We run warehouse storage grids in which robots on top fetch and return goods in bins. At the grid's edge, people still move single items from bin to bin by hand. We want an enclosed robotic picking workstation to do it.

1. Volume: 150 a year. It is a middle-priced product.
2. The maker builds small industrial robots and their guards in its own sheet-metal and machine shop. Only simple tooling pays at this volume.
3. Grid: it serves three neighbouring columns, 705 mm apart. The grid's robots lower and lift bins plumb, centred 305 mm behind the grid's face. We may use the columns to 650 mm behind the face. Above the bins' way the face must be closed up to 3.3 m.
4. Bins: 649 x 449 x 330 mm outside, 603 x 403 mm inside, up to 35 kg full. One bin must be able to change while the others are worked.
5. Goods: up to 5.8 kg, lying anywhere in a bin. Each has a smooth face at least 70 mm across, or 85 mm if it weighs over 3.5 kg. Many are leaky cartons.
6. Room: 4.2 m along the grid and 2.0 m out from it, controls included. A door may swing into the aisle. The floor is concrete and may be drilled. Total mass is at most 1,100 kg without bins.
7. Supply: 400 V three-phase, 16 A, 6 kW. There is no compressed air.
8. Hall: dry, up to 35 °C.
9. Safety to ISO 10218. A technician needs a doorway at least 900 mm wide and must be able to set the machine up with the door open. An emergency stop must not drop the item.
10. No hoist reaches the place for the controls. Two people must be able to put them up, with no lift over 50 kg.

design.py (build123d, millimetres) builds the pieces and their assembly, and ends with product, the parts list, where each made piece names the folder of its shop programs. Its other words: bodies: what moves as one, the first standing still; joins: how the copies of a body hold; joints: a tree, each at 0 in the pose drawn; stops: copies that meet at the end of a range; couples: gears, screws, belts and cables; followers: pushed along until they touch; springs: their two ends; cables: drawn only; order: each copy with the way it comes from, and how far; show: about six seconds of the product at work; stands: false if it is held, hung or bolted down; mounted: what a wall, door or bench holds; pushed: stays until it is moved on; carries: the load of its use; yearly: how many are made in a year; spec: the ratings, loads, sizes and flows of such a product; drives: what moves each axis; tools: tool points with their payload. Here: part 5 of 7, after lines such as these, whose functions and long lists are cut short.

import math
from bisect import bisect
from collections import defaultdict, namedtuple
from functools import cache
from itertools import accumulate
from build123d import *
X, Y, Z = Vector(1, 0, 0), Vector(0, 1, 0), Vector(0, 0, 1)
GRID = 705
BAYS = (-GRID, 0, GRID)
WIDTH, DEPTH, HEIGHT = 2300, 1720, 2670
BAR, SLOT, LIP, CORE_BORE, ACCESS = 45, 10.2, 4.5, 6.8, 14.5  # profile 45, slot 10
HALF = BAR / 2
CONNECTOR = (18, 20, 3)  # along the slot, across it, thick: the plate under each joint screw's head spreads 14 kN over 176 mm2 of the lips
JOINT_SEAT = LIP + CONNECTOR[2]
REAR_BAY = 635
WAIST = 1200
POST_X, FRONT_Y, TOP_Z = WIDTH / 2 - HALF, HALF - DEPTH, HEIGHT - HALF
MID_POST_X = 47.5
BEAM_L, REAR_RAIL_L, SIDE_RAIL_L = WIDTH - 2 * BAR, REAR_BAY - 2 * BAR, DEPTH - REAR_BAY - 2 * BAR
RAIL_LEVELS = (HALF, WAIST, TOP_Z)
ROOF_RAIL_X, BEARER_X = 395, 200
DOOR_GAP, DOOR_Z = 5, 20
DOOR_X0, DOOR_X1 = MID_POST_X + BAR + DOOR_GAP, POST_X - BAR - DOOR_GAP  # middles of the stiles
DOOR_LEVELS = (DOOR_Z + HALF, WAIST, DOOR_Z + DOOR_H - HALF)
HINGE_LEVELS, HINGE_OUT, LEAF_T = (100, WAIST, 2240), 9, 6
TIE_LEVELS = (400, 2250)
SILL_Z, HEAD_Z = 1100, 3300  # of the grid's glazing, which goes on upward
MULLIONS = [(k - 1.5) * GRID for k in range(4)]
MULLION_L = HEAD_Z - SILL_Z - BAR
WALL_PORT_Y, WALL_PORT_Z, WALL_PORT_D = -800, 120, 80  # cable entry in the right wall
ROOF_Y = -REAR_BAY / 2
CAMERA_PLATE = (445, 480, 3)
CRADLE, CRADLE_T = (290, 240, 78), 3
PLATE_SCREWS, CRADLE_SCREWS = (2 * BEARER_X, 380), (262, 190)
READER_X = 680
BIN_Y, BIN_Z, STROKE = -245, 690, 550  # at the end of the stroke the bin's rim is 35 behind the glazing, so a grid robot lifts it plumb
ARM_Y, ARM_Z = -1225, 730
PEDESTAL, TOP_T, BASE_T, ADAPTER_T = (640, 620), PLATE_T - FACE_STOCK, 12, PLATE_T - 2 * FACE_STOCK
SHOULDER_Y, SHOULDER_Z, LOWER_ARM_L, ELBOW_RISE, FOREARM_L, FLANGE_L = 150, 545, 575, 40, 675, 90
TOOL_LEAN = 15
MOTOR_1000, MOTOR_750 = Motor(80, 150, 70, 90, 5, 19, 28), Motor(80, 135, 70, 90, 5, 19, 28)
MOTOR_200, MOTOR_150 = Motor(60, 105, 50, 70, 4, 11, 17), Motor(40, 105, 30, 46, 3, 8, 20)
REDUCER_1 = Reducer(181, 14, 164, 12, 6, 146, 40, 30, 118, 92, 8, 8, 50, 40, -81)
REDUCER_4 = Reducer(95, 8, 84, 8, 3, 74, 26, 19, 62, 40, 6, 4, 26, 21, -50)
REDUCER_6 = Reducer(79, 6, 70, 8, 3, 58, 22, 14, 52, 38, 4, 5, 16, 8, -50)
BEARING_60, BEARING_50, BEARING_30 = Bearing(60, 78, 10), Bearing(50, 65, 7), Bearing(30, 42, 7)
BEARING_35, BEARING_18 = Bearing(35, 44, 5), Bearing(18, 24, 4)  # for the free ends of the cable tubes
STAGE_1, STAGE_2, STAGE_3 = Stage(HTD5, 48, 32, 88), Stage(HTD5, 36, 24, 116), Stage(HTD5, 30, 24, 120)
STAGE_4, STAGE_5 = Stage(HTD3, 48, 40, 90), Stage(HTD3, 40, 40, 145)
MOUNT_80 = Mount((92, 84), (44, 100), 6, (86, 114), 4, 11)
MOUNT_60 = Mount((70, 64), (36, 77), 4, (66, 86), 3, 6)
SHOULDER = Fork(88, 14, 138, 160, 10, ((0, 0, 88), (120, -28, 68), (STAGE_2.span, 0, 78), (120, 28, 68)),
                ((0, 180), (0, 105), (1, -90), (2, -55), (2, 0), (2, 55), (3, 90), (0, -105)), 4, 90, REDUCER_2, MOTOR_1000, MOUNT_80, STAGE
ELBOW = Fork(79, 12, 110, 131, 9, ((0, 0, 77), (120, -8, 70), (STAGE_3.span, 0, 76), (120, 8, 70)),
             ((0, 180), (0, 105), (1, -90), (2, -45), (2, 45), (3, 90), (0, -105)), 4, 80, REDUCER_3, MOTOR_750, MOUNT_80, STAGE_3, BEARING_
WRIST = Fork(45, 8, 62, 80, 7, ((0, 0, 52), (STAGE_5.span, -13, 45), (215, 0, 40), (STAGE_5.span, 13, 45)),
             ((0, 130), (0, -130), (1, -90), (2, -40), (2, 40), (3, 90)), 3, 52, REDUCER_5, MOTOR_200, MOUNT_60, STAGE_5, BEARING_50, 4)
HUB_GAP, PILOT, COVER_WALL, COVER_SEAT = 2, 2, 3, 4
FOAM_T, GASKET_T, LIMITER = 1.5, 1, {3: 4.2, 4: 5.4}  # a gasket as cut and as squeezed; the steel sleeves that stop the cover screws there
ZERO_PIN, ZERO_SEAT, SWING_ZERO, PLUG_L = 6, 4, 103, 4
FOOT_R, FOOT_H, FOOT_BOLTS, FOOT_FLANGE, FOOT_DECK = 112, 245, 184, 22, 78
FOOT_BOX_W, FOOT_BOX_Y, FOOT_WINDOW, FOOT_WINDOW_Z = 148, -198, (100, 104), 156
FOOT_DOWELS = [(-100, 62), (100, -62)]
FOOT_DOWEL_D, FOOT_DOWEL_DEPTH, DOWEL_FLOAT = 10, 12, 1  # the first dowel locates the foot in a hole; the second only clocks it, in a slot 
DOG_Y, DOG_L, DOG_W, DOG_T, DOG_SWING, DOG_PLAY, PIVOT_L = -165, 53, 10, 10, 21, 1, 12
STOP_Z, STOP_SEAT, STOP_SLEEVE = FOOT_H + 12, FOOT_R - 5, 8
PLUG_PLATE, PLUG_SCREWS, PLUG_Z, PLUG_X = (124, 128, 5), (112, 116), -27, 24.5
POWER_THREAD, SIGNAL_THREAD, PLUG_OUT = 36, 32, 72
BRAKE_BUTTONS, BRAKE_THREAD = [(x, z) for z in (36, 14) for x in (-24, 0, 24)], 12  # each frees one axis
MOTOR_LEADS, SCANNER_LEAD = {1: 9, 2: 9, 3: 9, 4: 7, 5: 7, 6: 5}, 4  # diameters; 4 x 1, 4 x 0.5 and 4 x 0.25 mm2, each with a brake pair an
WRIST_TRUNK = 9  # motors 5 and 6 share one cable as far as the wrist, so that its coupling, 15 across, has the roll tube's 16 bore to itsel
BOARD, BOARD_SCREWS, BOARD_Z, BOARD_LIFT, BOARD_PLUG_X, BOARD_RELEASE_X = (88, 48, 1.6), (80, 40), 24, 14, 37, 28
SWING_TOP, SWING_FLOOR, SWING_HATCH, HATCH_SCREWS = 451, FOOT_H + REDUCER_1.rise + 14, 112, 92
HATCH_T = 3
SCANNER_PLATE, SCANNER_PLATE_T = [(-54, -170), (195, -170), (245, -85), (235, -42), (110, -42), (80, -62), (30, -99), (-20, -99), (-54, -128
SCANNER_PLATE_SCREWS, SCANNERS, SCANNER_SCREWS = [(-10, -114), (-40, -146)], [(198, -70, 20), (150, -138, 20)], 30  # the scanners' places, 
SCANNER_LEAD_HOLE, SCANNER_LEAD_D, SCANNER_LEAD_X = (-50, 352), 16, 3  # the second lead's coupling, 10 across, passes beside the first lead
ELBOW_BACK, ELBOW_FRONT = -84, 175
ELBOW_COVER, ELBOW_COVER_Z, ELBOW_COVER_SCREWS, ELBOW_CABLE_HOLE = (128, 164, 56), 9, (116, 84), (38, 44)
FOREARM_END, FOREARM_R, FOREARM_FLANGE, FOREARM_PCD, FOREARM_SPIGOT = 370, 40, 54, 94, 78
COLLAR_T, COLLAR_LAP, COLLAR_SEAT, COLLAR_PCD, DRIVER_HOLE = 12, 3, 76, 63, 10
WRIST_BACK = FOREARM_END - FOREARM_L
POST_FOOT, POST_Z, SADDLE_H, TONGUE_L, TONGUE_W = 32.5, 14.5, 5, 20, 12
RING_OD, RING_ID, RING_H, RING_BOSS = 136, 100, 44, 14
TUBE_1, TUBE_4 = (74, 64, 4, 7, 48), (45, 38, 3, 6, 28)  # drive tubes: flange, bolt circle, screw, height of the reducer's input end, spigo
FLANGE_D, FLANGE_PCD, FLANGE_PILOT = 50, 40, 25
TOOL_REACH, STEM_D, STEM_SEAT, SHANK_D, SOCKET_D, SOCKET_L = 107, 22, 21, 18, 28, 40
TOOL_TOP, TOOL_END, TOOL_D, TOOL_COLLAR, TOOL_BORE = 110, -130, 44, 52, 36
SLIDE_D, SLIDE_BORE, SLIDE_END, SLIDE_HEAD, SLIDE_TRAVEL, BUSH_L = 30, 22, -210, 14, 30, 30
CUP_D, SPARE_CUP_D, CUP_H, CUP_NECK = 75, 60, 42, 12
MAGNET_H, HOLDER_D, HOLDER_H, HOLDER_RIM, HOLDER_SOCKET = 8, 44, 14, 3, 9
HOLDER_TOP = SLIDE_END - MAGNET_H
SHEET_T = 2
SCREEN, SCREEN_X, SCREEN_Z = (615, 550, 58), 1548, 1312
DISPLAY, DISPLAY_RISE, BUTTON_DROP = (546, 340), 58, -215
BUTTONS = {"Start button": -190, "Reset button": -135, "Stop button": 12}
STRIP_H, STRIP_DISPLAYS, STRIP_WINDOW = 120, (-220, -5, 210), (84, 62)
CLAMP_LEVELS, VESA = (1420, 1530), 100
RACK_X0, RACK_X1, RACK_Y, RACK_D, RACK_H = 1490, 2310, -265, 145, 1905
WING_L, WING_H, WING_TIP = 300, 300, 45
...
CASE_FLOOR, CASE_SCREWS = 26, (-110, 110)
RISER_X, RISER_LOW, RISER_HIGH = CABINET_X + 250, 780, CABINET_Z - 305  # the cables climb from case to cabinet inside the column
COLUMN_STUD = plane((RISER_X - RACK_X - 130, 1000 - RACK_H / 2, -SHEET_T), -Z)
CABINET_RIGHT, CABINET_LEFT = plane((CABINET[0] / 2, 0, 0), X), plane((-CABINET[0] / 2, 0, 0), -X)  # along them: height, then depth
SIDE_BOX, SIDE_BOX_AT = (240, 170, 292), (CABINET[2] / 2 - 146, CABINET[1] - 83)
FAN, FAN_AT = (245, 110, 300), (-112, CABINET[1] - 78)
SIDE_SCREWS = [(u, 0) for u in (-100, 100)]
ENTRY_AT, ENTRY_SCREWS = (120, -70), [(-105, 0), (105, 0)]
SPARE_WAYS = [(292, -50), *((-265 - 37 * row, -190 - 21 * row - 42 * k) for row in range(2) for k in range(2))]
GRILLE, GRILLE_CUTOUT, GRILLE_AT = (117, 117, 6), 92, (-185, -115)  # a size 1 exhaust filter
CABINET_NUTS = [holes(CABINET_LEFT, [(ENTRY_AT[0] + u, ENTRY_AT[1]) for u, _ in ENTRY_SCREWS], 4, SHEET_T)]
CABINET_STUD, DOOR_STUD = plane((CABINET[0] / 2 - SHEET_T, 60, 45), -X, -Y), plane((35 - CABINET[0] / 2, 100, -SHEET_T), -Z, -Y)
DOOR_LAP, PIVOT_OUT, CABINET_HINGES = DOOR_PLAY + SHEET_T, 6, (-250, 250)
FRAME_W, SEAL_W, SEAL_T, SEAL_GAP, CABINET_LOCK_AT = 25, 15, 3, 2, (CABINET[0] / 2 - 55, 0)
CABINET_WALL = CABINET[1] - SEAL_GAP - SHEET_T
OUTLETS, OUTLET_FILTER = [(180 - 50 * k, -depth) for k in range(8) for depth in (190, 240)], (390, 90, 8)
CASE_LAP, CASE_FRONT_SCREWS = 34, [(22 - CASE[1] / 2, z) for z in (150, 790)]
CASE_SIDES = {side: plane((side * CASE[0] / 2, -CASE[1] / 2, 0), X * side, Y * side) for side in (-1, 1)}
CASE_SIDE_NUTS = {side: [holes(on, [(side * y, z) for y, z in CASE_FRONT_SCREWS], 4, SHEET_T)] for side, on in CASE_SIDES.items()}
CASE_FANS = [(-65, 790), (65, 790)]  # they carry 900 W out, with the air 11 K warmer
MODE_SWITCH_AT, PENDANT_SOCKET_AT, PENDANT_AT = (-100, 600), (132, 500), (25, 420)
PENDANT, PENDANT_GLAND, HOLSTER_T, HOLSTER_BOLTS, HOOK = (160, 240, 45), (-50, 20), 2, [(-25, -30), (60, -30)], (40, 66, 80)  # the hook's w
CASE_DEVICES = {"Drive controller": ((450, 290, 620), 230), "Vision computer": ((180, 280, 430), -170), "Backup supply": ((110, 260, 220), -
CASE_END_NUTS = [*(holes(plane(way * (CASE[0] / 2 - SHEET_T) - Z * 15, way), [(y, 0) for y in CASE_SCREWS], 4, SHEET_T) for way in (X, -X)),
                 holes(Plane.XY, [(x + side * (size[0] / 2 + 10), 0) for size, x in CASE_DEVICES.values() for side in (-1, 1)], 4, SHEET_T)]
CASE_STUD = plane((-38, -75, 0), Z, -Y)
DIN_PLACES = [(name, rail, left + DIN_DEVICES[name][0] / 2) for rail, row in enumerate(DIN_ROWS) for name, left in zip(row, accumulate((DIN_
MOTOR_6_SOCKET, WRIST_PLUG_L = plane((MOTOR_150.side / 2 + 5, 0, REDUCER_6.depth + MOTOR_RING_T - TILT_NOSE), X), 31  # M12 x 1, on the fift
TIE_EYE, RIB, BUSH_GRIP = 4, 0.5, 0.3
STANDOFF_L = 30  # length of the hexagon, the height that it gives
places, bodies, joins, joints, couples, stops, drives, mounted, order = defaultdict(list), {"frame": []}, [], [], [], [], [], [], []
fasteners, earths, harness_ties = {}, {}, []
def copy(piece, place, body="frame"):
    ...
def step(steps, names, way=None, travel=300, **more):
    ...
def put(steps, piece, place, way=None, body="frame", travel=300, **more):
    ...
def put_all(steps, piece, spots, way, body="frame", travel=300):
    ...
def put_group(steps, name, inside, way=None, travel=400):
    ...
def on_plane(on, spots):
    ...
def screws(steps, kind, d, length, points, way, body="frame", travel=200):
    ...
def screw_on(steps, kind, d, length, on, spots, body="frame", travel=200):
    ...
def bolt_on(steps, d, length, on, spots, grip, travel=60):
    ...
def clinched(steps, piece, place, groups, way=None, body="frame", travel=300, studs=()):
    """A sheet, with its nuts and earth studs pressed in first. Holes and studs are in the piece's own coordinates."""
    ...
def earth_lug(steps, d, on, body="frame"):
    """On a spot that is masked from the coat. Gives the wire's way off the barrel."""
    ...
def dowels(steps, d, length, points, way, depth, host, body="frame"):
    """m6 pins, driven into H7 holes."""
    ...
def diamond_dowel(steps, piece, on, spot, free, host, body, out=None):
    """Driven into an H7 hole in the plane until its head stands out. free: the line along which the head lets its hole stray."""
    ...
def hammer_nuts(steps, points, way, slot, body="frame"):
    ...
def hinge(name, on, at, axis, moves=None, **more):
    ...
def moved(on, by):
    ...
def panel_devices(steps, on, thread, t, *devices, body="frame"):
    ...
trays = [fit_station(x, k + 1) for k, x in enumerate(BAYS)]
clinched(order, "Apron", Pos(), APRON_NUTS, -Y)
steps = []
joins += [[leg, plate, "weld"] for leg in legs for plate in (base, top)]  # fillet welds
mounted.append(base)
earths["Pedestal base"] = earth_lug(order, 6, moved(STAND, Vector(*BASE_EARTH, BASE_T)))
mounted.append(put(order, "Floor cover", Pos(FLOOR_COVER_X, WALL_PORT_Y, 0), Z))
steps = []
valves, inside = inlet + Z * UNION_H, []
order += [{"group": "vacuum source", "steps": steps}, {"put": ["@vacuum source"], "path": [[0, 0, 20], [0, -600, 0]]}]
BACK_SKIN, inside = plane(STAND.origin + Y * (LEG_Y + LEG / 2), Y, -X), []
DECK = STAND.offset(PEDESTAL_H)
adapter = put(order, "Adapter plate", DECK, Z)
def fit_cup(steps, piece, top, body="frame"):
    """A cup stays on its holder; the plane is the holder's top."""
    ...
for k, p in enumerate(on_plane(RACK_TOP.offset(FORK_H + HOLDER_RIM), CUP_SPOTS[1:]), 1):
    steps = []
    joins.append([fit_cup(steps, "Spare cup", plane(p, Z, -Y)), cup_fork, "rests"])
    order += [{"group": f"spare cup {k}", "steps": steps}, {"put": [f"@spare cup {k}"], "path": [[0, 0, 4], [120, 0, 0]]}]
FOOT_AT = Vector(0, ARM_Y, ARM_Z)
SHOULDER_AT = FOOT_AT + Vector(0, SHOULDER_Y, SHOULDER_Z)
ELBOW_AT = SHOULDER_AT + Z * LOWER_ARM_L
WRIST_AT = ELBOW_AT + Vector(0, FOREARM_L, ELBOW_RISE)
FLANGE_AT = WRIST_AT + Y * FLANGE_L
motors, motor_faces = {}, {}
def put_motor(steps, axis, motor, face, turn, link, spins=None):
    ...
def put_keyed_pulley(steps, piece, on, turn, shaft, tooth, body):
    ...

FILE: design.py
def fit_belt_drive(steps, axis, wall, motor, mount, stage, link, driven):
    """The motor on its slotted plate, its pulley and the belt. The wall's origin is on the driven axis."""
    face, inside = moved(wall, wall.x_dir * stage.span), []
    put_motor(inside, axis, motor, face, stage.turns[1], link)
    put(inside, "Large motor plate" if mount is MOUNT_80 else "Small motor plate", face, wall.z_dir, link)
    screw_on(inside, "Button", motor.screw, 12 if motor.screw > 4 else 10, face.offset(mount.t), motor_spots(motor), link)
    pulley = put_keyed_pulley(inside, f"Pulley {stage.driver} teeth {motor.shaft} bore", face.offset(mount.lift), stage.turns[1], motor.shaft, stage.tooth, f"motor {axis}")
    put_group(steps, f"motor {axis}", inside, wall.z_dir)
    screw_on(steps, "Cap", mount.screw, 14 if mount.screw > 4 else 10, face.offset(mount.t), grid(*mount.screws), link)
    belt = put(steps, f"Belt {axis}", wall.offset(mount.lift), body=link, in_place="wound")  # laid round the motor's pulley, slid onto the plain one, and tensioned by sliding the plate
    couples.append({"follows": f"motor {axis}", "drive": f"input {axis}", "between": [pulley, driven], "belt": belt})


def put_reducer(steps, axis, housing, output, shaft, way=None):
    """Each part as (its place, its body)."""
    names = [copy(f"Reducer {axis} {part}", *where) for part, where in (("housing", housing), ("output", output), ("input", shaft))]
    return step(steps, names, way)


def put_bearing(steps, bearing, mouth, host, outer_body, inner_body, join="press"):
    place = mouth.offset(-bearing.width)
    outer, inner = step(steps, [copy(f"Bearing {bearing.bore} outer ring", place, outer_body), copy(f"Bearing {bearing.bore} inner ring", place, inner_body)], mouth.z_dir, 200)
    joins.append([outer, host, join])
    return inner


def fit_axial_drive(steps, axis, name, reducer, seat_plane, wall, tube, bearing, steady, motor, mount, stage, host, link, moves):
    """Axes 1 and 4: a hollow reducer, driven through a tube from a belt behind the casting's far wall."""
    inside, spins, size = [], f"input {axis}", "Swing" if axis == 1 else "Roll"
    _, output, shaft = put_reducer(inside, axis, (seat_plane, link), (seat_plane, moves), (seat_plane, spins))
    end = flipped(seat_plane.offset(-reducer.depth - tube[3]))
    drive_tube_copy = put(inside, f"{size} drive tube", end, end.z_dir, spins)
    screw_on(inside, "Cap", tube[2], 12 if axis == 1 else 10, end.offset(6), polar(tube[1], 4), spins, 300)
    put_group(steps, f"reducer {axis}", inside, seat_plane.z_dir)
    screw_on(steps, "Cap", reducer.screw, 25 if axis == 1 else 16, seat_plane.offset(reducer.flange), flange_spots(reducer), link)
    joins.append([put_bearing(steps, bearing, wall, host, link, spins), drive_tube_copy, "press"])
    pulley = put(steps, f"{size} pulley", wall.offset(mount.lift).location * Rot(0, 0, stage.turns[0]), wall.z_dir, spins)
    joins.append([pulley, drive_tube_copy, "press"])
    put_bearing(steps, steady, wall.offset(mount.lift + stage.tooth.face + tube_nose(steady)), drive_tube_copy, spins, moves, "glue")  # anaerobic retaining compound for 175 C, with activator
    hinge(spins, link, wall.origin, wall.z_dir)
    couples.append({"follows": spins, "drive": name, "ratio": -reducer.ratio, "between": [shaft, output], "unit": True})
    fit_belt_drive(steps, axis, wall, motor, mount, stage, link, pulley)


def fit_cover(steps, piece, on, spots, screw, link):
    put(steps, f"{piece} gasket", on, on.z_dir, link, 100)
    put(steps, f"{piece} cover", on.offset(GASKET_T), on.z_dir, link, 100)
    put_all(steps, f"Cover sleeve M{screw}", [facing(p, on.z_dir) for p in on_plane(on, spots)], on.z_dir, link, 100)
    screw_on(steps, "Cap", screw, 12 if screw > 3 else 10, on.offset(GASKET_T + COVER_SEAT), spots, link, 100)


def plug_holes(steps, points, way, across, host, link):
    joins.extend([mount, host, "press"] for mount in put_all(steps, "Tie mount", [facing(p, way, across) for p in points], way, link, 60))


def fit_fork(steps, axis, name, fork, on, family, host, link, piece, moves):
    """Axes 2, 3 and 5: the next link comes onto the belt cheek with its reducer, and the bolted cheek closes the fork."""
    reducer, inside, spins, back = fork.reducer, [], f"input {axis}", flipped(on)
    seat_plane, wall = moved(HUB, on.origin).offset(hub_seat(fork)), on.offset(fork.gap + fork.wall)
    casting = put(inside, piece, Pos(on.origin), body=moves)
    housing, _, shaft = put_reducer(inside, axis, (seat_plane, moves), (on.offset(hub_seat(fork)), link), (on.offset(hub_seat(fork)).location * Rot(0, 0, fork.stage.turns[0]), spins), -X)
    screw_on(inside, "Cap", reducer.screw, {6: 25, 5: 20, 4: 14}[reducer.screw], seat_plane.offset(reducer.flange), flange_spots(reducer), moves)
    put_bearing(inside, fork.bearing, back.offset(fork.gap - HUB_GAP), casting, moves, link)
    put_group(steps, moves, inside, X)
    screw_on(steps, "Cap", reducer.out_screw, {8: 25, 6: 20, 4: 12}[reducer.out_screw], wall, output_spots(reducer), link)
    pulley = put_keyed_pulley(steps, "Bend pulley" if fork is WRIST else f"Pulley {fork.stage.driven} teeth {reducer.shaft} bore", wall.offset(fork.mount.lift), fork.stage.turns[0], reducer.shaft, fork.stage.tooth, spins)
    hinge(spins, link, wall.origin, wall.z_dir)
    couples.append({"follows": spins, "drive": name, "ratio": reducer.ratio, "between": [shaft, housing], "unit": True})
    fit_belt_drive(steps, axis, wall, fork.motor, fork.mount, fork.stage, link, pulley)
    face, (first, second), length = back.offset(fork.gap), dowel_spots(fork), 16 if fork.dowel > 4 else 12
    dowels(steps, fork.dowel, length, on_plane(face, [first]), X, 1.5 * fork.dowel, host, link)
    diamond_dowel(steps, f"Diamond dowel {fork.dowel}x{length}", face, second, face.y_dir, host, link)
    cheek_copy, mounts = put(steps, f"{family} support", back, X, link), [back.from_local_coords(p) for p in tooling_holes(fork).points]
    joins.append([put(steps, f"Blanking plug {ZERO_PIN}", back.offset(fork.gap + fork.wall - PLUG_L).location * Pos(*zero_spot(fork)), X, link, 60), cheek_copy, "press"])
    plug_holes(steps, mounts, X, back.x_dir, cheek_copy, link)
    harness_ties.append((link, mounts[1] + X * TIE_EYE, mounts[2] + X * TIE_EYE))
    screw_on(steps, "Cap", fork.mount.screw, 25 if fork.mount.screw > 4 else 16, back.offset(fork.gap + fork.wall), mount_spots(fork.mount, fork.stage), link)
    return casting


def close_fork(fork, on, family, link):
    for side in (on, flipped(on)):
        fit_cover(order, family, side.offset(fork.rim), cover_spots(fork), fork.screw, link)


def fit_ring(name, boss, hose_way, link):
    put(order, "Hose ring", facing(boss.origin + boss.z_dir * RING_OD / 2, hose_way, boss.z_dir), boss.z_dir, name, 150)
    put(order, "Shoulder screw", boss, boss.z_dir, link, 200)
    hinge(name, link, boss.origin, boss.z_dir, holds_by="load")  # it swivels freely, and the hose that slides through it turns it


steps = []
foot = put(steps, "Foot", Pos(FOOT_AT))
fit_axial_drive(steps, 1, "swing", REDUCER_1, moved(FOOT_TOP, FOOT_AT), moved(FOOT_DRIVE, FOOT_AT), TUBE_1, BEARING_50, BEARING_35, MOTOR_1000, MOUNT_80, STAGE_1, foot, "frame", "swing")
# Motor 1 goes in with its plug on. Its tail ends in a coupling behind the window, which comes out with the plug plate and is parted in the open.
TAIL_COUPLING = Vector(-7, FOOT_BOX_Y + 27, FOOT_DECK + 20)
put(steps, f"Lead coupling {MOTOR_LEADS[1]}", facing(FOOT_AT + TAIL_COUPLING, X), path=[Z * 25, -Y * 80])
PLUGS, inside = moved(FOOT_BACK, FOOT_AT), []
put(inside, "Plug plate", PLUGS)
for thread, *devices in ((POWER_THREAD, ("Arm socket", PLUG_X, PLUG_Z)), (SIGNAL_THREAD, ("Signal socket", -PLUG_X, PLUG_Z)), (BRAKE_THREAD, *(("Brake button", *at) for at in BRAKE_BUTTONS))):
    panel_devices(inside, PLUGS.offset(PLUG_PLATE[2]), thread, PLUG_PLATE[2], *devices)
BOARD_ON = plane(PLUGS.origin + Z * BOARD_Z, Y, -X)
put_all(inside, "Board spacer", [facing(p, Y) for p in on_plane(BOARD_ON, grid(*BOARD_SCREWS))], Y)
put(inside, "Feedback board", BOARD_ON.offset(BOARD_LIFT), Y)
screw_on(inside, "Cap", 3, 20, BOARD_ON.offset(BOARD_LIFT + BOARD[2]), grid(*BOARD_SCREWS))
put_group(steps, "plug plate", inside, -Y)
screw_on(steps, "Cap", 4, 12, PLUGS.offset(PLUG_PLATE[2]), grid(*PLUG_SCREWS))  # dry on the milled face: it comes off for a new cell
# The harness parts under the foot and under the elbow cover, so that a new belt goes on over its free end.
BASE_COUPLINGS = [Vector(-52 + 9 * k, -103, 18 * (k % 2) - 12) for k in range(6)]
for p, size in zip(BASE_COUPLINGS, [MOTOR_LEADS[2], MOTOR_LEADS[3], MOTOR_LEADS[4], WRIST_TRUNK, SCANNER_LEAD, SCANNER_LEAD]):
    put(steps, f"Lead coupling {size}", facing(FOOT_AT + p, Y), Y, travel=60)
dowels(order, FOOT_DOWEL_D, 24, on_plane(DECK.offset(ADAPTER_T), FOOT_DOWELS), Z, 14, adapter)
put_group(order, "foot", steps, Z, 600)
screw_on(order, "Cap", 16, 40, DECK.offset(ADAPTER_T + FOOT_FLANGE), grid(FOOT_BOLTS, FOOT_BOLTS), travel=400)
dog = put(order, "Stop dog", Pos(FOOT_AT + Vector(0, DOG_Y, FOOT_H)), Z, "stop dog")
put(order, "Shoulder screw", moved(DOG_PIVOT, FOOT_AT), Z)
hinge("stop dog", "frame", FOOT_AT + DOG_PIVOT.origin, Z, range=[-DOG_SWING, DOG_SWING])
stops += [{"joint": "stop dog", "at": end, "between": [dog, foot]} for end in (-DOG_SWING, DOG_SWING)]

swing = put(order, "Swing", Pos(FOOT_AT), Z, "swing")
screw_on(order, "Cap", 8, 25, Plane.XY.offset(SWING_FLOOR + ARM_Z).shift_origin(FOOT_AT + Z * SWING_FLOOR), output_spots(REDUCER_1), "swing", 400)
put(order, "Stop sleeve", moved(STOP_FACE, FOOT_AT), Y, "swing", 60)
stop_screw, = screw_on(order, "Cap", 10, 20, moved(STOP_FACE, FOOT_AT).offset(STOP_SLEEVE), [(0, 0)], "swing", 100)
joins.append([put(order, "Swing cable tube", Pos(FOOT_AT + Z * (SWING_FLOOR - SLEEVE_1_L)), Z, "swing", 500), swing, "glue"])  # retaining compound
plug_holes(order, [FOOT_AT + p for p in SWING_TOOLING.points], -X, Y, swing, "swing")
joins.append([put(order, "Lead bush", facing(FOOT_AT + Vector(SCANNER_LEAD_HOLE[0], 82, SCANNER_LEAD_HOLE[1]), Y), Y, "swing", 30), swing, "press"])
put(order, "Swing hatch", moved(SWING_ROOF, FOOT_AT), Z, "swing")  # on a film of flange sealant
screw_on(order, "Button", 4, 10, moved(SWING_ROOF, FOOT_AT).offset(HATCH_T), grid(HATCH_SCREWS, HATCH_SCREWS), "swing")
SCANNER_SIDE, inside = plane(SHOULDER_AT - X * SHOULDER.gap, X), []
put(inside, "Scanner plate", SCANNER_SIDE, body="swing")
put_all(inside, "Item scanner", [SCANNER_SIDE.location * Pos(y, z) * Rot(0, 0, rise) for y, z, rise in SCANNERS], -X, "swing")
screw_on(inside, "Button", 5, 12, SCANNER_SIDE.offset(SCANNER_PLATE_T), [spot for scanner in SCANNERS for spot in scanner_spots(*scanner)], "swing")
put_group(order, "scanners", inside, Y)
screws(order, "Cap", 6, 20, on_plane(SCANNER_SIDE.offset(-SHOULDER.wall), SCANNER_PLATE_SCREWS), -X, "swing")
lower_arm = fit_fork(order, 2, "shoulder", SHOULDER, moved(SWING_FORK, FOOT_AT), "Swing", swing, "swing", "Lower arm", "lower arm")
elbow = fit_fork(order, 3, "elbow", ELBOW, moved(LOWER_ARM_FORK, SHOULDER_AT), "Lower arm", lower_arm, "lower arm", "Elbow housing", "elbow")
fit_axial_drive(order, 4, "roll", REDUCER_4, moved(ELBOW_NOSE, ELBOW_AT), moved(ELBOW_DRIVE, ELBOW_AT), TUBE_4, BEARING_30, BEARING_18, MOTOR_200, MOUNT_60, STAGE_4, elbow, "elbow", "forearm")
ROLL = plane(ELBOW_AT + Z * ELBOW_RISE, Y)
forearm = put(order, "Forearm", ROLL, Y, "forearm")
screw_on(order, "Cap", 4, 14, ROLL.offset(FOREARM_WEB), output_spots(REDUCER_4), "forearm", 300)
joins.append([put(order, "Roll cable tube", ROLL.offset(FOREARM_WEB - SLEEVE_4_L), Y, "forearm", 520), forearm, "glue"])
# The wrist's cable is fed back through the roll tube from the forearm's open end, coupling first; the wrist housing then goes on over its two branches.
ELBOW_COUPLING, SPLITTER = Vector(ELBOW_CABLE_HOLE[0], ELBOW_BACK - 43, -6), plane(WRIST_AT + Y * (WRIST_BACK + 15), Y, Z)
put(order, "Lead splitter", SPLITTER, Y, "forearm", 60)
put(order, f"Lead coupling {WRIST_TRUNK}", Pos(ELBOW_AT + ELBOW_COUPLING), -Y, "elbow", 60)
fit_cover(order, "Elbow", moved(ELBOW_REAR, ELBOW_AT), grid(*ELBOW_COVER_SCREWS), 4, "elbow")
diamond_dowel(order, "Diamond dowel 4x12", ROLL.offset(FOREARM_TIP), *COLLAR_DOWEL, X, forearm, "forearm")
inside = []
wrist = put(inside, "Wrist housing", Pos(WRIST_AT), body="forearm")
diamond_dowel(inside, "Diamond dowel 4x12", flipped(ROLL.offset(FOREARM_END)), *WRIST_DOWEL, X, wrist, "forearm")
put(inside, "Wrist collar", ROLL, -Y, "forearm")
screw_on(inside, "Cap", 5, 20, flipped(ROLL.offset(FOREARM_COLLAR)), FOREARM_SCREWS, "forearm")
put_group(order, "wrist", inside, Y)
screw_on(order, "Cap", 5, 25, ROLL.offset(FOREARM_END + COLLAR_LAP), COLLAR_SCREWS, "forearm", 400)
DRIVER_PLUGS = [moved(BRIDGE_FRONT, WRIST_AT).location * Pos(x, y, -PLUG_L - (5 if abs(x) < 1 else 2)) for x, y in COLLAR_SCREWS]
joins += [[plug, wrist, "press"] for plug in put_all(order, f"Blanking plug {DRIVER_HOLE}", DRIVER_PLUGS, Y, "forearm", 60)]
fit_fork(order, 5, "bend", WRIST, moved(WRIST_FORK, WRIST_AT), "Wrist", wrist, "forearm", "Tilt body", "tilt")

NOSE, inside = moved(TILT_FRONT, WRIST_AT), []
TOOL_UP = Vector(math.sin(math.radians(TOOL_LEAN)), 0, math.cos(math.radians(TOOL_LEAN)))
FLANGE = plane(FLANGE_AT, Y, TOOL_UP)
ring_on = NOSE.offset(-REDUCER_6.depth - MOTOR_RING_T)
put_motor(inside, 6, MOTOR_150, ring_on, 0, "tilt")
put(inside, "Motor ring", ring_on, Y, "tilt")
screw_on(inside, "Cap", 3, 8, ring_on.offset(MOTOR_RING_T - 3.5), motor_spots(MOTOR_150), "tilt")
_, output, shaft = put_reducer(inside, 6, (NOSE, "tilt"), (plane(NOSE.origin, Y, TOOL_UP), "flange"), (NOSE, "motor 6"), Y)
screw_on(inside, "Cap", 3, 10, flipped(ring_on), MOTOR_RING_SCREWS, "tilt")
couples.append({"follows": "motor 6", "drive": "twist", "ratio": REDUCER_6.ratio, "between": [shaft, output], "unit": True})
put_group(order, "drive 6", inside, Y, 250)
screw_on(order, "Cap", 3, 12, NOSE.offset(REDUCER_6.flange), flange_spots(REDUCER_6), "tilt")
put(order, "Wrist plug", ring_on.location * MOTOR_6_SOCKET.location, X, "tilt", 80)  # through the hollow trunnion, with 12 all round it
SADDLE = moved(POST_SEAT, WRIST_AT).offset(STANDOFF_L)
put(order, "Loop post", SADDLE.offset(-STANDOFF_L), X, "tilt", 80)
put(order, "Tie saddle", SADDLE, X, "tilt", 60)
screw_on(order, "Cap", 3, 6, SADDLE.offset(SADDLE_H - 3), [(0, 0)], "tilt", 60)
close_fork(SHOULDER, moved(SWING_FORK, FOOT_AT), "Swing", "swing")
close_fork(ELBOW, moved(LOWER_ARM_FORK, SHOULDER_AT), "Lower arm", "lower arm")
close_fork(WRIST, moved(WRIST_FORK, WRIST_AT), "Wrist", "forearm")
inside = []
tool_flange = put(inside, "Tool flange", FLANGE.offset(-FLANGE_T), body="flange")
diamond_dowel(inside, "Dowel 6x20", flipped(FLANGE.offset(-FLANGE_T)), *FLANGE_DOWEL, TOOL_UP, tool_flange, "flange", FLANGE_PIN_OUT)
put_group(order, "tool flange", inside, Y, 300)
screw_on(order, "Cap", 5, 12, FLANGE.offset(-5.5), FLANGE_SCREWS, "flange")
fit_ring("lower ring", moved(LOWER_BOSS, SHOULDER_AT), Z, "lower arm")
fit_ring("upper ring", moved(UPPER_BOSS, ELBOW_AT), Y, "elbow")

TOOL, inside = plane(FLANGE_AT + Y * TOOL_REACH, TOOL_UP, Y.cross(TOOL_UP)), []
stem = put(order, "Tool stem", FLANGE, Y, "flange")
screw_on(order, "Cap", 6, 16, FLANGE.offset(STEM_FLANGE), polar(FLANGE_PCD, 4, 45), "flange")
tube = put(inside, "Tool tube", TOOL, body="flange")
joins.append([put(inside, "Tool socket", FLANGE, -Y, "flange"), tube, "weld"])  # TIG fillet
put_group(order, "tool body", inside, Y, 150)
SOCKET_SIDE = Plane(FLANGE.location * STEM_SIDE.location)
dowels(order, 5, SOCKET_D, on_plane(SOCKET_SIDE, SOCKET_DOWEL), SOCKET_SIDE.z_dir, SOCKET_D / 2, stem, "flange")
screw_on(order, "Cap", 6, 20, SOCKET_SIDE.offset(SOCKET_FLAT), SOCKET_SCREWS, "flange")
put(order, "Tool spring", TOOL.offset(SLIDE_TOP), -TOOL_UP, "flange", 200)
inside = []
slide = put(inside, "Tool slide", TOOL, body="plunger")
tool_bush = put(inside, "Tool bush", TOOL, -TOOL_UP, "flange")
joins.append([put(inside, "Slide key", TOOL.location * KEY_SEAT.location * Pos(KEY_Z, 0), Y, "flange", 30), tool_bush, "press"])
collar = put(inside, "Stop collar", TOOL, -TOOL_UP, "plunger")
magnet = put(inside, "Coupling magnet", TOOL.offset(HOLDER_TOP), -TOOL_UP, "plunger")
joins += [[collar, slide, "press"], [magnet, slide, "glue"]]
put_group(order, "plunger", inside, -TOOL_UP, 120)
for way in (TOOL.x_dir, -TOOL.x_dir):
    screws(order, "Button", 4, 6, [TOOL.origin + TOOL_UP * BUSH_SCREW_Z + way * TOOL_D / 2], way, "flange", 60)
put(order, "Hose elbow", TOOL.offset(SPIGOT_ROOT), TOOL_UP, "flange")
inside = []
joins.append([fit_cup(inside, "Suction cup", plane(TOOL.origin, TOOL_UP, -Y).offset(HOLDER_TOP), "plunger"), magnet, "magnet"])
put_group(order, "cup", inside, -TOOL_UP, 60)
CUP_AT = TOOL.origin + TOOL_UP * (HOLDER_TOP - HOLDER_H - CUP_H)
joints.append({"name": "plunger", "type": "slide", "on": "flange", "moves": "plunger", "at": TOOL.origin, "axis": TOOL_UP, "range": [0, SLIDE_TRAVEL]})
stops += [{"joint": "plunger", "at": 0, "between": [slide, tool_bush]}, {"joint": "plunger", "at": SLIDE_TRAVEL, "between": [collar, tool_bush]}]

# name, on, moves, a point of the axis, its direction, range, rated and peak torque, speed.
# Rated is the lower of the reducer's rating and what motor, belt and reducer give at 70 to 80 % efficiency.
# The ranges are the arm's own. They reach past the guard and the hose's length, so the drive controller's safe zones keep it inside both.
AXES = [("swing", "frame", "swing", FOOT_AT, Z, (-180, 180), 265, 600, 250), ("shoulder", "swing", "lower arm", SHOULDER_AT, -X, (-95, 155), 390, 750, 180),
        ("elbow", "lower arm", "elbow", ELBOW_AT, -X, (-210, 65), 150, 350, 250), ("roll", "elbow", "forearm", ROLL.origin, Y, (-230, 230), 25, 55, 500),
        ("bend", "forearm", "tilt", WRIST_AT, -X, (-130, 130), 24, 50, 415), ("twist", "tilt", "flange", FLANGE_AT, Y, (-400 - TOOL_LEAN, 400 - TOOL_LEAN), 18, 44, 720)]
joints[:0] = [{"name": name, "type": "hinge", "on": on, "moves": moves, "at": at, "axis": axis, "range": span} for name, on, moves, at, axis, span, *_ in AXES]
drives[:0] = [{"joint": name, "by": motors[k + 1], "rated": rated, "peak": peak, "speed": speed, "brake": True} for k, (name, *_, rated, peak, speed) in enumerate(AXES)]

# ---- Bins and their goods
GOODS = [("Carton", [((i - 1.5) * 146, (j - 1) * 130) for i in range(4) for j in range(3) if (i, j) not in ((1, 0), (3, 2))]),
         ("Carton", [((i - 1.5) * 146, (j - 1) * 130) for i in range(4) for j in range(3) if (i, j) != (1, 1)]),
         ("Can", [((i - 2) * 112, (j - 1) * 118) for i in range(5) for j in range(3) if (i, j) not in ((0, 2), (4, 2), (4, 1))])]
for k, (x, tray, (piece, spots)) in enumerate(zip(BAYS, trays, GOODS)):
    tote = put(order, "Bin", Pos(x, BIN_Y, BIN_Z), Z, f"shuttle {k + 1}", 100)
    joins.append([tote, tray, "rests"])
    joins += [[item, tote, "rests"] for item in put_all(order, piece, [Pos(x + u, BIN_Y + v, BIN_Z + BIN_FLOOR) for u, v in spots], Z, f"shuttle {k + 1}", 340)]


# ---- Guard
def end_screws(steps, ends, way, body="frame"):
    """Through a bar's access holes and its connector plates into the ends of the bars that butt on it."""
    screws(steps, "Button", 8, 25, [Vector(p) + way * JOINT_SEAT for p in ends], way, body, 80)


def put_bar(steps, piece, bar, place, way=None, body="frame"):
    """A bar, with a connector plate slid along the slot to each of its access holes."""
    inside = []
    name = put(inside, piece, place, body=body)
    for at, side in sorted(bar.access, key=lambda joint: joint[0]):
        put(inside, "Slot connector", place * facing(Z * at + side * (HALF - LIP), side, Z), Plane(place).z_dir, body, bar.length - at + CONNECTOR[0])
    put_group(steps, name.lower(), inside, way, 300)
    return name


def glaze(steps, piece, on, way, body="frame", seal=None):
    inside = []
    sheet = put(inside, piece, on, body=body)
    name = put(inside, f"{seal or piece} gasket", on, body=body, in_place="wound")  # a strip, laid round the sheet's edge
    joins.append([name, sheet, "clamp"])  # the channel's lips grip the sheet
    if piece == "Entry panel":
        put(inside, "Rubber grommet", plane((POST_X, WALL_PORT_Y, WALL_PORT_Z), X), in_place="opened")
    put_group(steps, name.lower(), inside, way, 1300)


def upright_bar(x, y, turn=0, z=0):
    return Pos(x, y, z) * Rot(0, 0, turn)


def floor_angles(steps, points, way):
    hammer_nuts(steps, [Vector(p) + Z * HALF for p in points], way, Z.cross(way))
    mounted.extend(put_all(steps, "Floor angle", [facing(p, Z, way.cross(Z)) for p in points], way, travel=40))
    screws(steps, "Button", 8, 14, [Vector(p) + Z * HALF + way * TIE_T for p in points], way, travel=40)


def corner_bracket(steps, corner, a, b):
    """In the corner between two roof bars, which run from it along a and b."""
    for leg, across in ((a, b), (b, a)):
        hammer_nuts(steps, [Vector(corner) + leg * GUSSET_SCREW], across, leg)
    put(steps, "Corner bracket", facing(corner, a.cross(b), a), a + b, travel=40)
    for leg, across in ((a, b), (b, a)):
        screws(steps, "Button", 8, 16, [Vector(corner) + leg * GUSSET_SCREW + across * LEAF_T], across, travel=60)


def side_wall(side, front):
    """Two posts, three rails, a panel and a pane, built flat. Side -1 is the left."""
    steps, x, kind = [], side * POST_X, "Side" if front else "Rear"
    y0, y1 = (FRONT_Y, -REAR_BAY - HALF) if front else (HALF - REAR_BAY, -HALF)
    first = put_bar(steps, *(("Post B", POST_B) if side > 0 else ("Corner post", CORNER_POST) if front else ("Post A", POST_A)), upright_bar(x, y0))
    put_all(steps, f"{kind} rail", [facing((x, y0 + HALF, z), Y) for z in RAIL_LEVELS], Y)
    end_screws(steps, [(x, y0 + HALF, z) for z in RAIL_LEVELS], -Y)
    glaze(steps, "Entry panel" if front and side > 0 else f"{kind} panel", plane((x, (y0 + y1) / 2, LOW_MID_Z), X), Y, seal=f"{kind} panel")
    glaze(steps, f"{kind} pane", plane((x, (y0 + y1) / 2, HIGH_MID_Z), X), Y)
    second = put_bar(steps, *(("Post A", POST_A) if side > 0 else ("Post B", POST_B)), upright_bar(x, y1, 180), Y)
    end_screws(steps, [(x, y1 - HALF, z) for z in RAIL_LEVELS], Y)
    joins.extend([cap, post, "press"] for cap, post in zip(put_all(steps, "Post cap", [Pos(x, y, POST_L) for y in (y0, y1)], Z), (first, second)))
    floor_angles(steps, [(x - side * HALF, y, 0) for y in ((y0 + 150, y1 - 350) if front else (y1 - 200,))], -X * side)
    put_group(order, f"{kind.lower()} wall {'right' if side > 0 else 'left'}", steps, X * side, 600)


def roof_screws(side, *ys):
    end_screws(order, [(side * BEAM_L / 2, y, TOP_Z) for y in ys], X * side)


for front in (False, True):
    side_wall(-1, front)
put_all(order, "Front rail", [facing((HALF - POST_X, FRONT_Y, z), X) for z in RAIL_LEVELS[:2]], X)
end_screws(order, [(HALF - POST_X, FRONT_Y, z) for z in RAIL_LEVELS[:2]], -X)
FRONT_MID_X = (MID_POST_X - POST_X) / 2
glaze(order, "Front panel", plane((FRONT_MID_X, FRONT_Y, LOW_MID_Z), -Y), X)
glaze(order, "Front pane", plane((FRONT_MID_X, FRONT_Y, HIGH_MID_Z), -Y), X)
put_bar(order, "Middle post", MID_POST, upright_bar(MID_POST_X, FRONT_Y), X)
end_screws(order, [(MID_POST_X - HALF, FRONT_Y, z) for z in RAIL_LEVELS[:2]], X)
floor_angles(order, [(MID_POST_X - 120, FRONT_Y + HALF, 0)], Y)

steps = []
CROSS_Y = -REAR_BAY - HALF
put_bar(steps, "Front beam", FRONT_BEAM, facing((-BEAM_L / 2, FRONT_Y, TOP_Z), X, -Z))

put_all(steps, "Side rail", [facing((x, FRONT_Y + HALF, TOP_Z), Y) for x in (-ROOF_RAIL_X, ROOF_RAIL_X)], Y)
end_screws(steps, [(x, FRONT_Y + HALF, TOP_Z) for x in (-ROOF_RAIL_X, ROOF_RAIL_X)], -Y)
put_bar(steps, "Cross beam", CROSS_BEAM, facing((-BEAM_L / 2, CROSS_Y, TOP_Z), X, Z), Y)
end_screws(steps, [(x, CROSS_Y - HALF, TOP_Z) for x in (-ROOF_RAIL_X, ROOF_RAIL_X)], Y)
corner_bracket(steps, (-ROOF_RAIL_X - HALF, CROSS_Y - HALF, TOP_Z), -X, -Y)
corner_bracket(steps, (ROOF_RAIL_X + HALF, FRONT_Y + HALF, TOP_Z), X, Y)
READER = plane((READER_X, CROSS_Y, HEIGHT - BAR), Z)
hammer_nuts(steps, [READER.origin], -Z, X)
put(steps, "Reader bracket", READER, -Z)
screws(steps, "Button", 8, 14, [READER.origin - Z * READER_T], -Z, travel=150)
put(steps, "Barcode reader", moved(READER, Vector(0, -12, -READER_DROP)), -Z)
screw_on(steps, "Button", 5, 10, moved(READER, Vector(0, -12, READER_T - READER_DROP)), READER_SCREWS, travel=40)
put_group(order, "front roof", steps, Z)
end_screws(order, [(MID_POST_X, FRONT_Y, HEIGHT - BAR)], Z)
roof_screws(-1, FRONT_Y, CROSS_Y)

steps = []
for k, x in enumerate(BEARERS):  # the ladder of bearers and lamp rails, from the left
    if k and not k % 2:
        put(steps, "Lamp rail", facing((BEARERS[k - 1] + HALF, ROOF_Y, TOP_Z), X), X)
        end_screws(steps, [(BEARERS[k - 1] + HALF, ROOF_Y, TOP_Z)], -X)
    put_bar(steps, "Bearer", BEARER if x < BEARERS[-1] else BEARER._replace(access=[]), facing((x, BAR - REAR_BAY, TOP_Z), Y, Z if k % 2 else -Z), None if k == 0 else Z)
    if k == 0:
        put_bar(steps, "Camera beam", CAMERA_BEAM, facing((-BEAM_L / 2, HALF - REAR_BAY, TOP_Z), X, -Z), -Y)
        put(steps, "End rail", facing((-BEAM_L / 2, ROOF_Y, TOP_Z), X), -X)
    end_screws(steps, [(x, BAR - REAR_BAY, TOP_Z)], -Y)
    if not k % 2:
        end_screws(steps, [(x - HALF, ROOF_Y, TOP_Z)], X)
put_bar(steps, "Camera beam", CAMERA_BEAM, facing((-BEAM_L / 2, -HALF, TOP_Z), X, Z), Y)
end_screws(steps, [(x, -BAR, TOP_Z) for x in BEARERS], Y)
for x, way in zip(BEARERS, (X, -X) * len(BAYS)):
    corner_bracket(steps, Vector(x, -BAR, TOP_Z) + way * HALF, way, -Y)
for x in (-GRID / 2, GRID / 2):
    under = plane((x, ROOF_Y, HEIGHT - BAR), -Z)
    hammer_nuts(steps, on_plane(under, [(-EARS / 2, 0), (EARS / 2, 0)]), -Z, X)
    put(steps, "Bin lamp", under, -Z)
    screw_on(steps, "Button", 8, 16, under.offset(LEAF_T), [(-EARS / 2, 0), (EARS / 2, 0)])
put_group(order, "camera roof", steps, Z)
roof_screws(-1, HALF - REAR_BAY, -HALF)
for front in (False, True):
    side_wall(1, front)
roof_screws(1, FRONT_Y, CROSS_Y, HALF - REAR_BAY, -HALF)
for side in (-1, 1):
    ties = [plane((side * WIDTH / 2, -REAR_BAY, z), X * side) for z in TIE_LEVELS]
    points = [p for tie in ties for p in on_plane(tie, [(-HALF, 0), (HALF, 0)])]
    hammer_nuts(order, points, X * side, Z)
    put_all(order, "Tie plate", ties, X * side)
    screws(order, "Button", 8, 14, [p + X * side * TIE_T for p in points], X * side)
RELEASE = plane((POST_X - HALF, SIDE_MID_Y, WAIST), -X)
hammer_nuts(order, on_plane(RELEASE, [(-EARS / 2, 0), (EARS / 2, 0)]), -X, Y)
put(order, "Release station", RELEASE, -X, travel=100)
screw_on(order, "Button", 8, 16, RELEASE.offset(LEAF_T), [(-EARS / 2, 0), (EARS / 2, 0)], travel=100)
GUARD_EARTH = plane((POST_X - HALF, WALL_PORT_Y - 100, HALF), -X, Z)
hammer_nuts(order, [GUARD_EARTH.origin], -X, Y)
earths["Side rail"] = earth_lug(order, 8, GUARD_EARTH)
screw_on(order, "Button", 8, 14, GUARD_EARTH.offset(LUG_T), [(0, 0)], travel=60)
for clips in ([plane((x, HALF - REAR_BAY, HEIGHT - BAR), -Z, -X) for x in range(-500, 1000, 360)], [plane((POST_X - HALF, HALF - REAR_BAY, z), -X, Z) for z in range(550, 2400, 450)]):
    way = clips[0].z_dir
    hammer_nuts(order, [clip.origin for clip in clips], way, clips[0].x_dir)
    put_all(order, "Cable clip", clips, way, travel=25)
    screws(order, "Button", 8, 14, [clip.origin + way * CLIP_T for clip in clips], way, travel=25)

for x in BAYS:
    roof, inside = plane((x, ROOF_Y, HEIGHT), Z), []
    cradle = roof.offset(CAMERA_PLATE[2])
    plate = clinched(inside, "Camera plate", roof, CAMERA_PLATE_NUTS)
    joins.append([put(inside, "Snap bush", moved(cradle, Vector(*CAMERA_LEAD, 0)), Z, travel=40), plate, "snap"])
    put(inside, "Camera cradle", cradle, Z)
    screw_on(inside, "Button", 5, 8, cradle.offset(CRADLE_T), grid(*CRADLE_SCREWS))
    put(inside, "Camera", cradle, Z)
    for group in CAMERA_HOLES:
        screws(inside, "Button", 6, 12, [p + cradle.origin + group.way * CRADLE_T for p in group.points], group.way)
    hammer_nuts(order, on_plane(roof, grid(*PLATE_SCREWS)), Z, Y)
    put_group(order, f"camera {BAYS.index(x) + 1}", inside, Z)
    screw_on(order, "Button", 8, 14, cradle, grid(*PLATE_SCREWS))

steps = []  # the tinted glazing that closes the grid's face
put_bar(steps, "Sill", SILL, facing((-WIDTH / 2, HALF, SILL_Z), X, -Z))
for x in MULLIONS:
    put_bar(steps, "Mullion", MULLION, upright_bar(x, HALF, 0, SILL_Z + HALF), Z)
end_screws(steps, [(x, HALF, SILL_Z + HALF) for x in MULLIONS], -Z)
for x in BAYS:
    glaze(steps, "Grid pane", plane((x, HALF, (SILL_Z + HEAD_Z) / 2), -Y), Z)
    steps[-1]["travel"] = MULLION_L + 50
put_bar(steps, "Header", HEADER, facing((MULLIONS[0] - HALF, HALF, HEAD_Z), X, -Z), Z)
end_screws(steps, [(x, HALF, HEAD_Z - HALF) for x in MULLIONS], Z)
hammer_nuts(order, [(x, 0, TOP_Z) for x in MULLIONS], Y, X)
hammer_nuts(order, [(x, 0, SILL_Z) for x in (-POST_X, POST_X)], Y, Z)
put_group(order, "grid glazing", steps, Y, 700)
screws(order, "Button", 8, 20, [Vector(x, JOINT_SEAT, TOP_Z) for x in MULLIONS] + [Vector(x, JOINT_SEAT, SILL_Z) for x in (-POST_X, POST_X)], Y)

steps = []  # the door
put_bar(steps, "Door stile", DOOR_STILE, upright_bar(DOOR_X0, FRONT_Y, 0, DOOR_Z), body="door")
put_all(steps, "Door rail", [facing((DOOR_X0 + HALF, FRONT_Y, z), X) for z in DOOR_LEVELS], X, "door")
end_screws(steps, [(DOOR_X0 + HALF, FRONT_Y, z) for z in DOOR_LEVELS], -X, "door")
for piece, low, high in (("Door panel", *DOOR_LEVELS[:2]), ("Door pane", *DOOR_LEVELS[1:])):
    glaze(steps, piece, plane(((DOOR_X0 + DOOR_X1) / 2, FRONT_Y, (low + high) / 2), -Y), X, "door")
put_bar(steps, "Door stile", DOOR_STILE, upright_bar(DOOR_X1, FRONT_Y, 180, DOOR_Z), X, "door")
end_screws(steps, [(DOOR_X1 - HALF, FRONT_Y, z) for z in DOOR_LEVELS], X, "door")
HINGE_X, LOCK_SPOTS = (MID_POST_X + DOOR_X0) / 2, [(0, -LOCK_SCREWS / 2), (0, LOCK_SCREWS / 2)]
HANDLE, LOCK = plane((DOOR_X1, -DEPTH, WAIST), -Y), plane((POST_X, -DEPTH, WAIST), -Y)
hammer_nuts(steps, [(DOOR_X0, -DEPTH, z) for z in HINGE_LEVELS] + on_plane(HANDLE, LOCK_SPOTS), -Y, Z, "door")
handle = put(steps, "Door handle", HANDLE, -Y, "door")
screw_on(steps, "Button", 8, 16, HANDLE.offset(LEAF_T), LOCK_SPOTS, "door")
for z in HINGE_LEVELS:
    pin = Pos(HINGE_X, -DEPTH - HINGE_OUT, z)
    step(steps, [copy("Hinge post leaf", pin), copy("Hinge door leaf", pin, "door")], -Y)
screws(steps, "Button", 8, 16, [(DOOR_X0, -DEPTH - LEAF_T, z) for z in HINGE_LEVELS], -Y, "door")
hammer_nuts(order, [(MID_POST_X, -DEPTH, z) for z in HINGE_LEVELS] + on_plane(LOCK, LOCK_FIXINGS), -Y, Z)
lock = put(order, "Door lock", LOCK, -Y)
screw_on(order, "Button", 8, 16, LOCK.offset(LEAF_T), LOCK_FIXINGS)
put(order, "Lock plug", LOCK.location * LOCK_SOCKET.location, -Z, travel=40)
put_group(order, "door", steps, -Y)
screws(order, "Button", 8, 16, [(MID_POST_X, -DEPTH - LEAF_T, z) for z in HINGE_LEVELS], -Y)
hinge("door", "frame", (HINGE_X, -DEPTH - HINGE_OUT, WAIST), -Z, range=[0, 172], holds_by="hand")  # while the cell runs, the lock's magnet holds it shut
stops.append({"joint": "door", "at": 0, "between": [handle, lock]})

# ---- Screen
steps, FACE = [], plane((SCREEN_X, -DEPTH, SCREEN_Z), -Y)
put(steps, "Screen housing", FACE)
put(steps, "Stop legend", FACE.location * Pos(BUTTONS["Stop button"], BUTTON_DROP, 0), -Y)
panel_devices(steps, FACE, 22, SHEET_T, *((piece, x, BUTTON_DROP, 8 * (piece == "Stop button")) for piece, x in BUTTONS.items()))
STRIP = moved(FACE, -Z * (SCREEN[1] + STRIP_H) / 2)
bezels, glasses = ([copy(piece, moved(STRIP, X * x)) for x in STRIP_DISPLAYS] for piece in ("Display bezel", "Display glass"))
display_bar = step(steps, [copy("Display bar", STRIP), *bezels, *glasses], -Z)[0]
joins += [[part, bezel, "glue"] for glass, bezel in zip(glasses, bezels) for part in (glass, display_bar)]  # the bar is bought with them in place
screws(steps, "Button", 4, 8, [FACE.from_local_coords((x, SHEET_T - SCREEN[1] / 2, -18)) for x in BAR_SCREWS], Z, travel=20)
put(steps, "Touch panel", moved(FACE, Z * DISPLAY_RISE), Y)
clinched(steps, "Screen back", FACE.offset(-SCREEN[2]), SCREEN_BACK_NUTS, Y)
for way in (X, -X):
    screws(steps, "Button", 4, 6, [FACE.from_local_coords((way.X * SCREEN[0] / 2, y, SCREEN_SCREW_Z)) for y in SCREEN_SIDE_SCREWS], way)
put(steps, "Screen bracket", Pos(BRACKET_X, 0, 0), Y)
screws(steps, "Cap", 4, 16, on_plane(FACE.offset(-SCREEN[2] - BRACKET_T), grid(VESA, VESA, 0, DISPLAY_RISE)), Y)
hammer_nuts(order, [(BRACKET_X, FRONT_Y, z) for z in (1000, *CLAMP_LEVELS)], X, Z)
put_group(order, "screen", steps, X)
put_all(order, "Clamping lever", [facing((BRACKET_X + BRACKET_T, FRONT_Y, z), X, -Y) for z in CLAMP_LEVELS], X, travel=30)
screws(order, "Button", 8, 16, [(BRACKET_X + BRACKET_T, FRONT_Y, 1000)], X, travel=30)

# ---- Control rack
# The rack is never hoisted: two people stand the bare column and its wing (40 kg) up and anchor it, and case, devices and cabinet are built onto it there.
steps, BACK, CASE_AT = [], plane((CABINET_X, RACK_Y, CABINET_Z), -Y), Vector(CASE_X, RACK_Y, 0)
CASE_MID = CASE_AT - Y * CASE[1] / 2
mounted.append(clinched(steps, "Rack column", plane((RACK_X, RACK_Y, RACK_H / 2), -Y), [], studs=[COLUMN_STUD]))
put(steps, "Rack wing", plane((RACK_X1 + WING_L / 2, RACK_Y, WING_Z), -Y), X)
bolt_on(steps, 6, 12, plane((RACK_X1 - SHEET_T, RACK_Y + 40, WING_Z), -X), [(0, z) for z in WING_BOLTS], 2 * SHEET_T)
put(steps, "Mains grommet", plane((MAINS_X, RACK_Y + SHEET_T / 2, WING_Z), Y), -Y, travel=40)
put_group(order, "rack", steps, X, 600)
for side, piece in ((-1, "Case left"), (1, "Case right")):
    clinched(order, piece, Pos(CASE_AT), CASE_SIDE_NUTS[side], -Y)
bolt_on(order, 6, 12, plane((0, RACK_Y + SHEET_T, 0), Y, -X), [(-x, z) for x, z in CASE_BOLTS], 2 * SHEET_T)
OUTLET = moved(CASE_SIDES[1], CASE_AT)
put_all(order, "Case fan", [facing(p, X) for p in on_plane(OUTLET.offset(-SHEET_T - CASE_FAN[1]), CASE_FANS)], -X, travel=100)
bolt_on(order, 4, 45, OUTLET, fan_bolts(CASE_FANS), SHEET_T + CASE_FAN[1])
panel_devices(order, OUTLET, 22, SHEET_T, ("Mode switch", *MODE_SWITCH_AT), ("Pendant socket", *PENDANT_SOCKET_AT))
HOLSTER = Plane(OUTLET.location * Pos(*PENDANT_AT))
holster = put(order, "Pendant holder", HOLSTER, X, travel=100)
bolt_on(order, 6, 12, HOLSTER.offset(HOLSTER_T), HOLSTER_BOLTS, HOLSTER_T + SHEET_T)
joins.append([put(order, "Teach pendant", HOLSTER.offset(HOLSTER_T + 1), Z, travel=120), holster, "rests"])
clinched(order, "Case floor", Pos(CASE_MID + Z * CASE_FLOOR), CASE_END_NUTS, -Y, travel=400, studs=[CASE_STUD])
clinched(order, "Case lid", Pos(CASE_MID + Z * CASE[2]), CASE_END_NUTS[:2], Z)
for way in (X, -X):
    screws(order, "Button", 4, 6, [CASE_MID + way * CASE[0] / 2 + Vector(0, y, z) for y in CASE_SCREWS for z in (CASE_FLOOR - 15, CASE[2] - 15)], way)
for port in (plane((RACK_X0 + SHEET_T / 2, CASE_MID.Y, WALL_PORT_Z), X), plane((RISER_X, RACK_Y + SHEET_T / 2, RISER_LOW), Y)):
    put(order, "Case grommet", port, in_place="opened")
for piece, (size, x) in CASE_DEVICES.items():
    put(order, piece, Pos(CASE_MID + Vector(x, 0, CASE_FLOOR)), -Y, travel=400)
screws(order, "Cap", 4, 6, [CASE_MID + p + Z * (CASE_FLOOR + 2) for p in CASE_END_NUTS[2].points], Z, travel=40)
put(order, "Case front", Pos(CASE_AT), -Y)
for way in (X, -X):
    screws(order, "Button", 4, 6, [CASE_MID + way * (CASE[0] / 2 + SHEET_T) + Vector(0, y, z) for y, z in CASE_FRONT_SCREWS], way)
steps = []
cabinet = clinched(steps, "Cabinet body", BACK, CABINET_NUTS, studs=[CABINET_STUD])
ends = [put(steps, "Cabinet end", Pos(BACK.origin + Z * (side * (CABINET[2] - SHEET_T) - SHEET_T) / 2), Z * side) for side in (-1, 1)]
cabinet_frame = put(steps, "Cabinet frame", BACK.offset(CABINET_WALL), -Y)
joins += [[cabinet_frame, cabinet, "weld"], *([end, other, "weld"] for end in ends for other in (cabinet, cabinet_frame))]
DOOR_FACE = BACK.offset(CABINET[1] + SHEET_T)
CABINET_PIVOT = DOOR_FACE.from_local_coords((-CABINET[0] / 2 - PIVOT_OUT, 0, -DOOR_RETURN - PIVOT_OUT))
KNUCKLES = [Pos(CABINET_PIVOT + Z * z) for z in CABINET_HINGES]  # both halves of each hinge are welded on before the coat
joins += [[pin, cabinet, "weld"] for pin in put_all(steps, "Cabinet hinge pin", KNUCKLES, -X)]
put_group(order, "cabinet", steps, -Y)
mat = BACK.location * CABINET_LEFT.offset(-SHEET_T - OUTLET_FILTER[2]).location * Pos((Vector(OUTLETS[0]) + Vector(OUTLETS[-1])) / 2)
joins.append([put(order, "Outlet filter", mat, path=[X * 60, -Y * 300]), cabinet, "glue"])
MOUNTING = BACK.offset(SHEET_T)
rails = put_all(order, "DIN rail", [moved(MOUNTING, Z * z) for z in DIN_LEVELS], -Y, travel=400)
bolt_on(order, 6, 12, MOUNTING.offset(1), DIN_BOLTS, 2 * SHEET_T + 1, 400)
put(order, "Isolator", MOUNTING.location * Pos(*ISOLATOR_AT), -Y, travel=400)
bolt_on(order, 6, 14, MOUNTING.offset(4), ISOLATOR_BOLTS, 2 * SHEET_T + 4, 400)
for piece, rail, x in DIN_PLACES:  # each clips onto its rail; the end clamps are then screwed tight, so that nothing slides
    joins.append([put(order, piece, moved(MOUNTING, Vector(x, 0, DIN_LEVELS[rail])), -Y, travel=400), rails[rail], "snap"])
for piece, (up, out) in (("Side box", SIDE_BOX_AT), ("Filter fan", FAN_AT)):
    side = plane(BACK.origin + Vector(CABINET[0] / 2, -out, up), X, Z)
    put(order, piece, side, X)
    screw_on(order, "Button", 6, 10, flipped(side).offset(SHEET_T), SIDE_SCREWS, travel=60)
ENTRY = plane(BACK.origin + Vector(-CABINET[0] / 2, ENTRY_AT[1], ENTRY_AT[0]), -X, Z)
put(order, "Cable entry", ENTRY, -X)
screw_on(order, "Button", 4, 12, ENTRY.offset(8), ENTRY_SCREWS)
LEFT_WALL = Plane(BACK.location * CABINET_LEFT.location)
panel_devices(order, LEFT_WALL, 22, SHEET_T, *(("Blanking cap", *at) for at in SPARE_WAYS))
joins.append([put(order, "Outlet grille", LEFT_WALL.location * Pos(*GRILLE_AT), -X, travel=60), cabinet, "snap"])
put(order, "Cabinet grommet", plane((RISER_X, RACK_Y, RISER_HIGH), Y), in_place="opened")

inside = []
cabinet_door = clinched(inside, "Cabinet door", DOOR_FACE, [], body="cabinet door", studs=[DOOR_STUD])
joins += [[socket, cabinet_door, "weld"] for socket in put_all(inside, "Cabinet hinge socket", KNUCKLES, -X, "cabinet door")]
panel_devices(inside, DOOR_FACE, 22, SHEET_T, ("Isolator handle", *ISOLATOR_AT), body="cabinet door")
seal = put(inside, "Cabinet seal", DOOR_FACE.offset(-SHEET_T - SEAL_T), Y, "cabinet door")
joins.append([seal, cabinet_door, "glue"])
KEYHOLE = Plane(DOOR_FACE.location * Pos(*CABINET_LOCK_AT))
lock_housing = put(inside, "Cabinet lock", KEYHOLE, -Y, "cabinet door")
put(inside, "Panel nut M22", KEYHOLE.offset(-SHEET_T - 5), Y, "cabinet door")
cam = put(inside, "Cabinet cam", KEYHOLE, Y, "cabinet lock")
hinge("cabinet lock", "cabinet door", KEYHOLE.origin, -Y, range=[0, 90], holds_by=[lock_housing, cam])  # 0 is open, as when the door is hung
order += [{"group": "cabinet door", "steps": inside},  # it is hung on the pins while it stands open
          {"put": ["@cabinet door"], "turn": {"at": CABINET_PIVOT, "axis": -Z, "angle": 90}, "path": [[0, 0, 22], [0, -300, 0]]}]
# It opens as far as the guard. While the isolator is on, the handle latches onto its shaft and holds the door shut
hinge("cabinet door", "frame", CABINET_PIVOT, -Z, range=[0, 114.5], holds_by="hand", lifts_off=True)
stops.append({"joint": "cabinet door", "at": 0, "between": [seal, cabinet_frame]})

# ================================================================ Pieces
RED, BLACK, GREY, LIGHT = "#d8261c paint", "#1c1c1e paint", "#a4a5a6 paint", "#d4d5d6 paint"


def made(material, finish, *names):
    return {name: {"folder": name.lower().replace(" ", "_"), "material": material, "finish": finish} for name in names}


def bought(what, material, finish, grams, tapped=None, **more):
    return {"bought": what, "material": material, "finish": finish, "grams": grams, **({"threads": tapped} if tapped else {}), **more}


pieces = {
    **made("aluminium 6063-T6", "anodised aluminium", "Post A", "Post B", "Corner post", "Middle post", "Camera beam", "Cross beam", "Front beam", "Rear rail", "Side rail", "Front rail",
           "Bearer", "Lamp rail", "End rail", "Door stile", "Door rail", "Sill", "Header", "Mullion"),
    **made("aluminium 5052-H32", GREY, "Rear panel", "Side panel", "Entry panel", "Front panel", "Door panel"),
    **made("mild steel S235", GREY, "Scanner plate"),
    **made("PC", "clear", "Rear pane", "Side pane", "Front pane", "Door pane"),
    **made("PC", "dark grey clear", "Grid pane"),
    **made("aluminium 5052-H32", "anodised aluminium", "Camera plate", "Camera cradle", "Tie plate"),
    **made("aluminium 5052-H32", "#d6c832 paint", "Reader bracket"),
    **made("mild steel S235", "zinc steel", "Floor angle", "Large motor plate", "Small motor plate", "Bin tray", "Rail strip"),
    **made("structural steel S355", "blackened steel", "Stop dog"),
    **made("steel DC01", "zinc steel", "Pinion hood", "Belt hatch"),
    **made("steel DC01", GREY, "Station bed", "Trestle"),
    **made("steel DC01", LIGHT, "Apron", "Cabinet body", "Cabinet end", "Cabinet frame", "Cabinet door"),
    **made("steel DC01", "#d6c832 paint", "Edge guard"),
    **made("mild steel S235", BLACK, "Pedestal top", "Pedestal base", "Pedestal leg", "Accessory frame", "Rack strut", "Cup fork", "Screen bracket"),
    **made("steel DC01", BLACK, "Pedestal front", "Pedestal back", "Pedestal side", "Cup rack", "Rack column", "Rack wing", "Case left", "Case right", "Case front", "Case floor", "Case lid"),
    **made("steel DC01", "#303134 paint", "Screen housing", "Screen back"),
    **made("mild steel S235", RED, "Adapter plate"),
    **made("aluminium A356", RED, "Foot", "Swing", "Lower arm", "Elbow housing", "Forearm", "Wrist housing", "Tilt body", "Swing support", "Lower arm support", "Wrist support"),
    **made("PC-ABS", "#d8261c plastic", "Swing cover", "Lower arm cover", "Wrist cover", "Elbow cover", "Hose ring"),
    **made("foam", "black rubber", "Swing gasket", "Lower arm gasket", "Wrist gasket", "Elbow gasket"),
    **made("aluminium 5052-H32", RED, "Swing hatch", "Plug plate"),
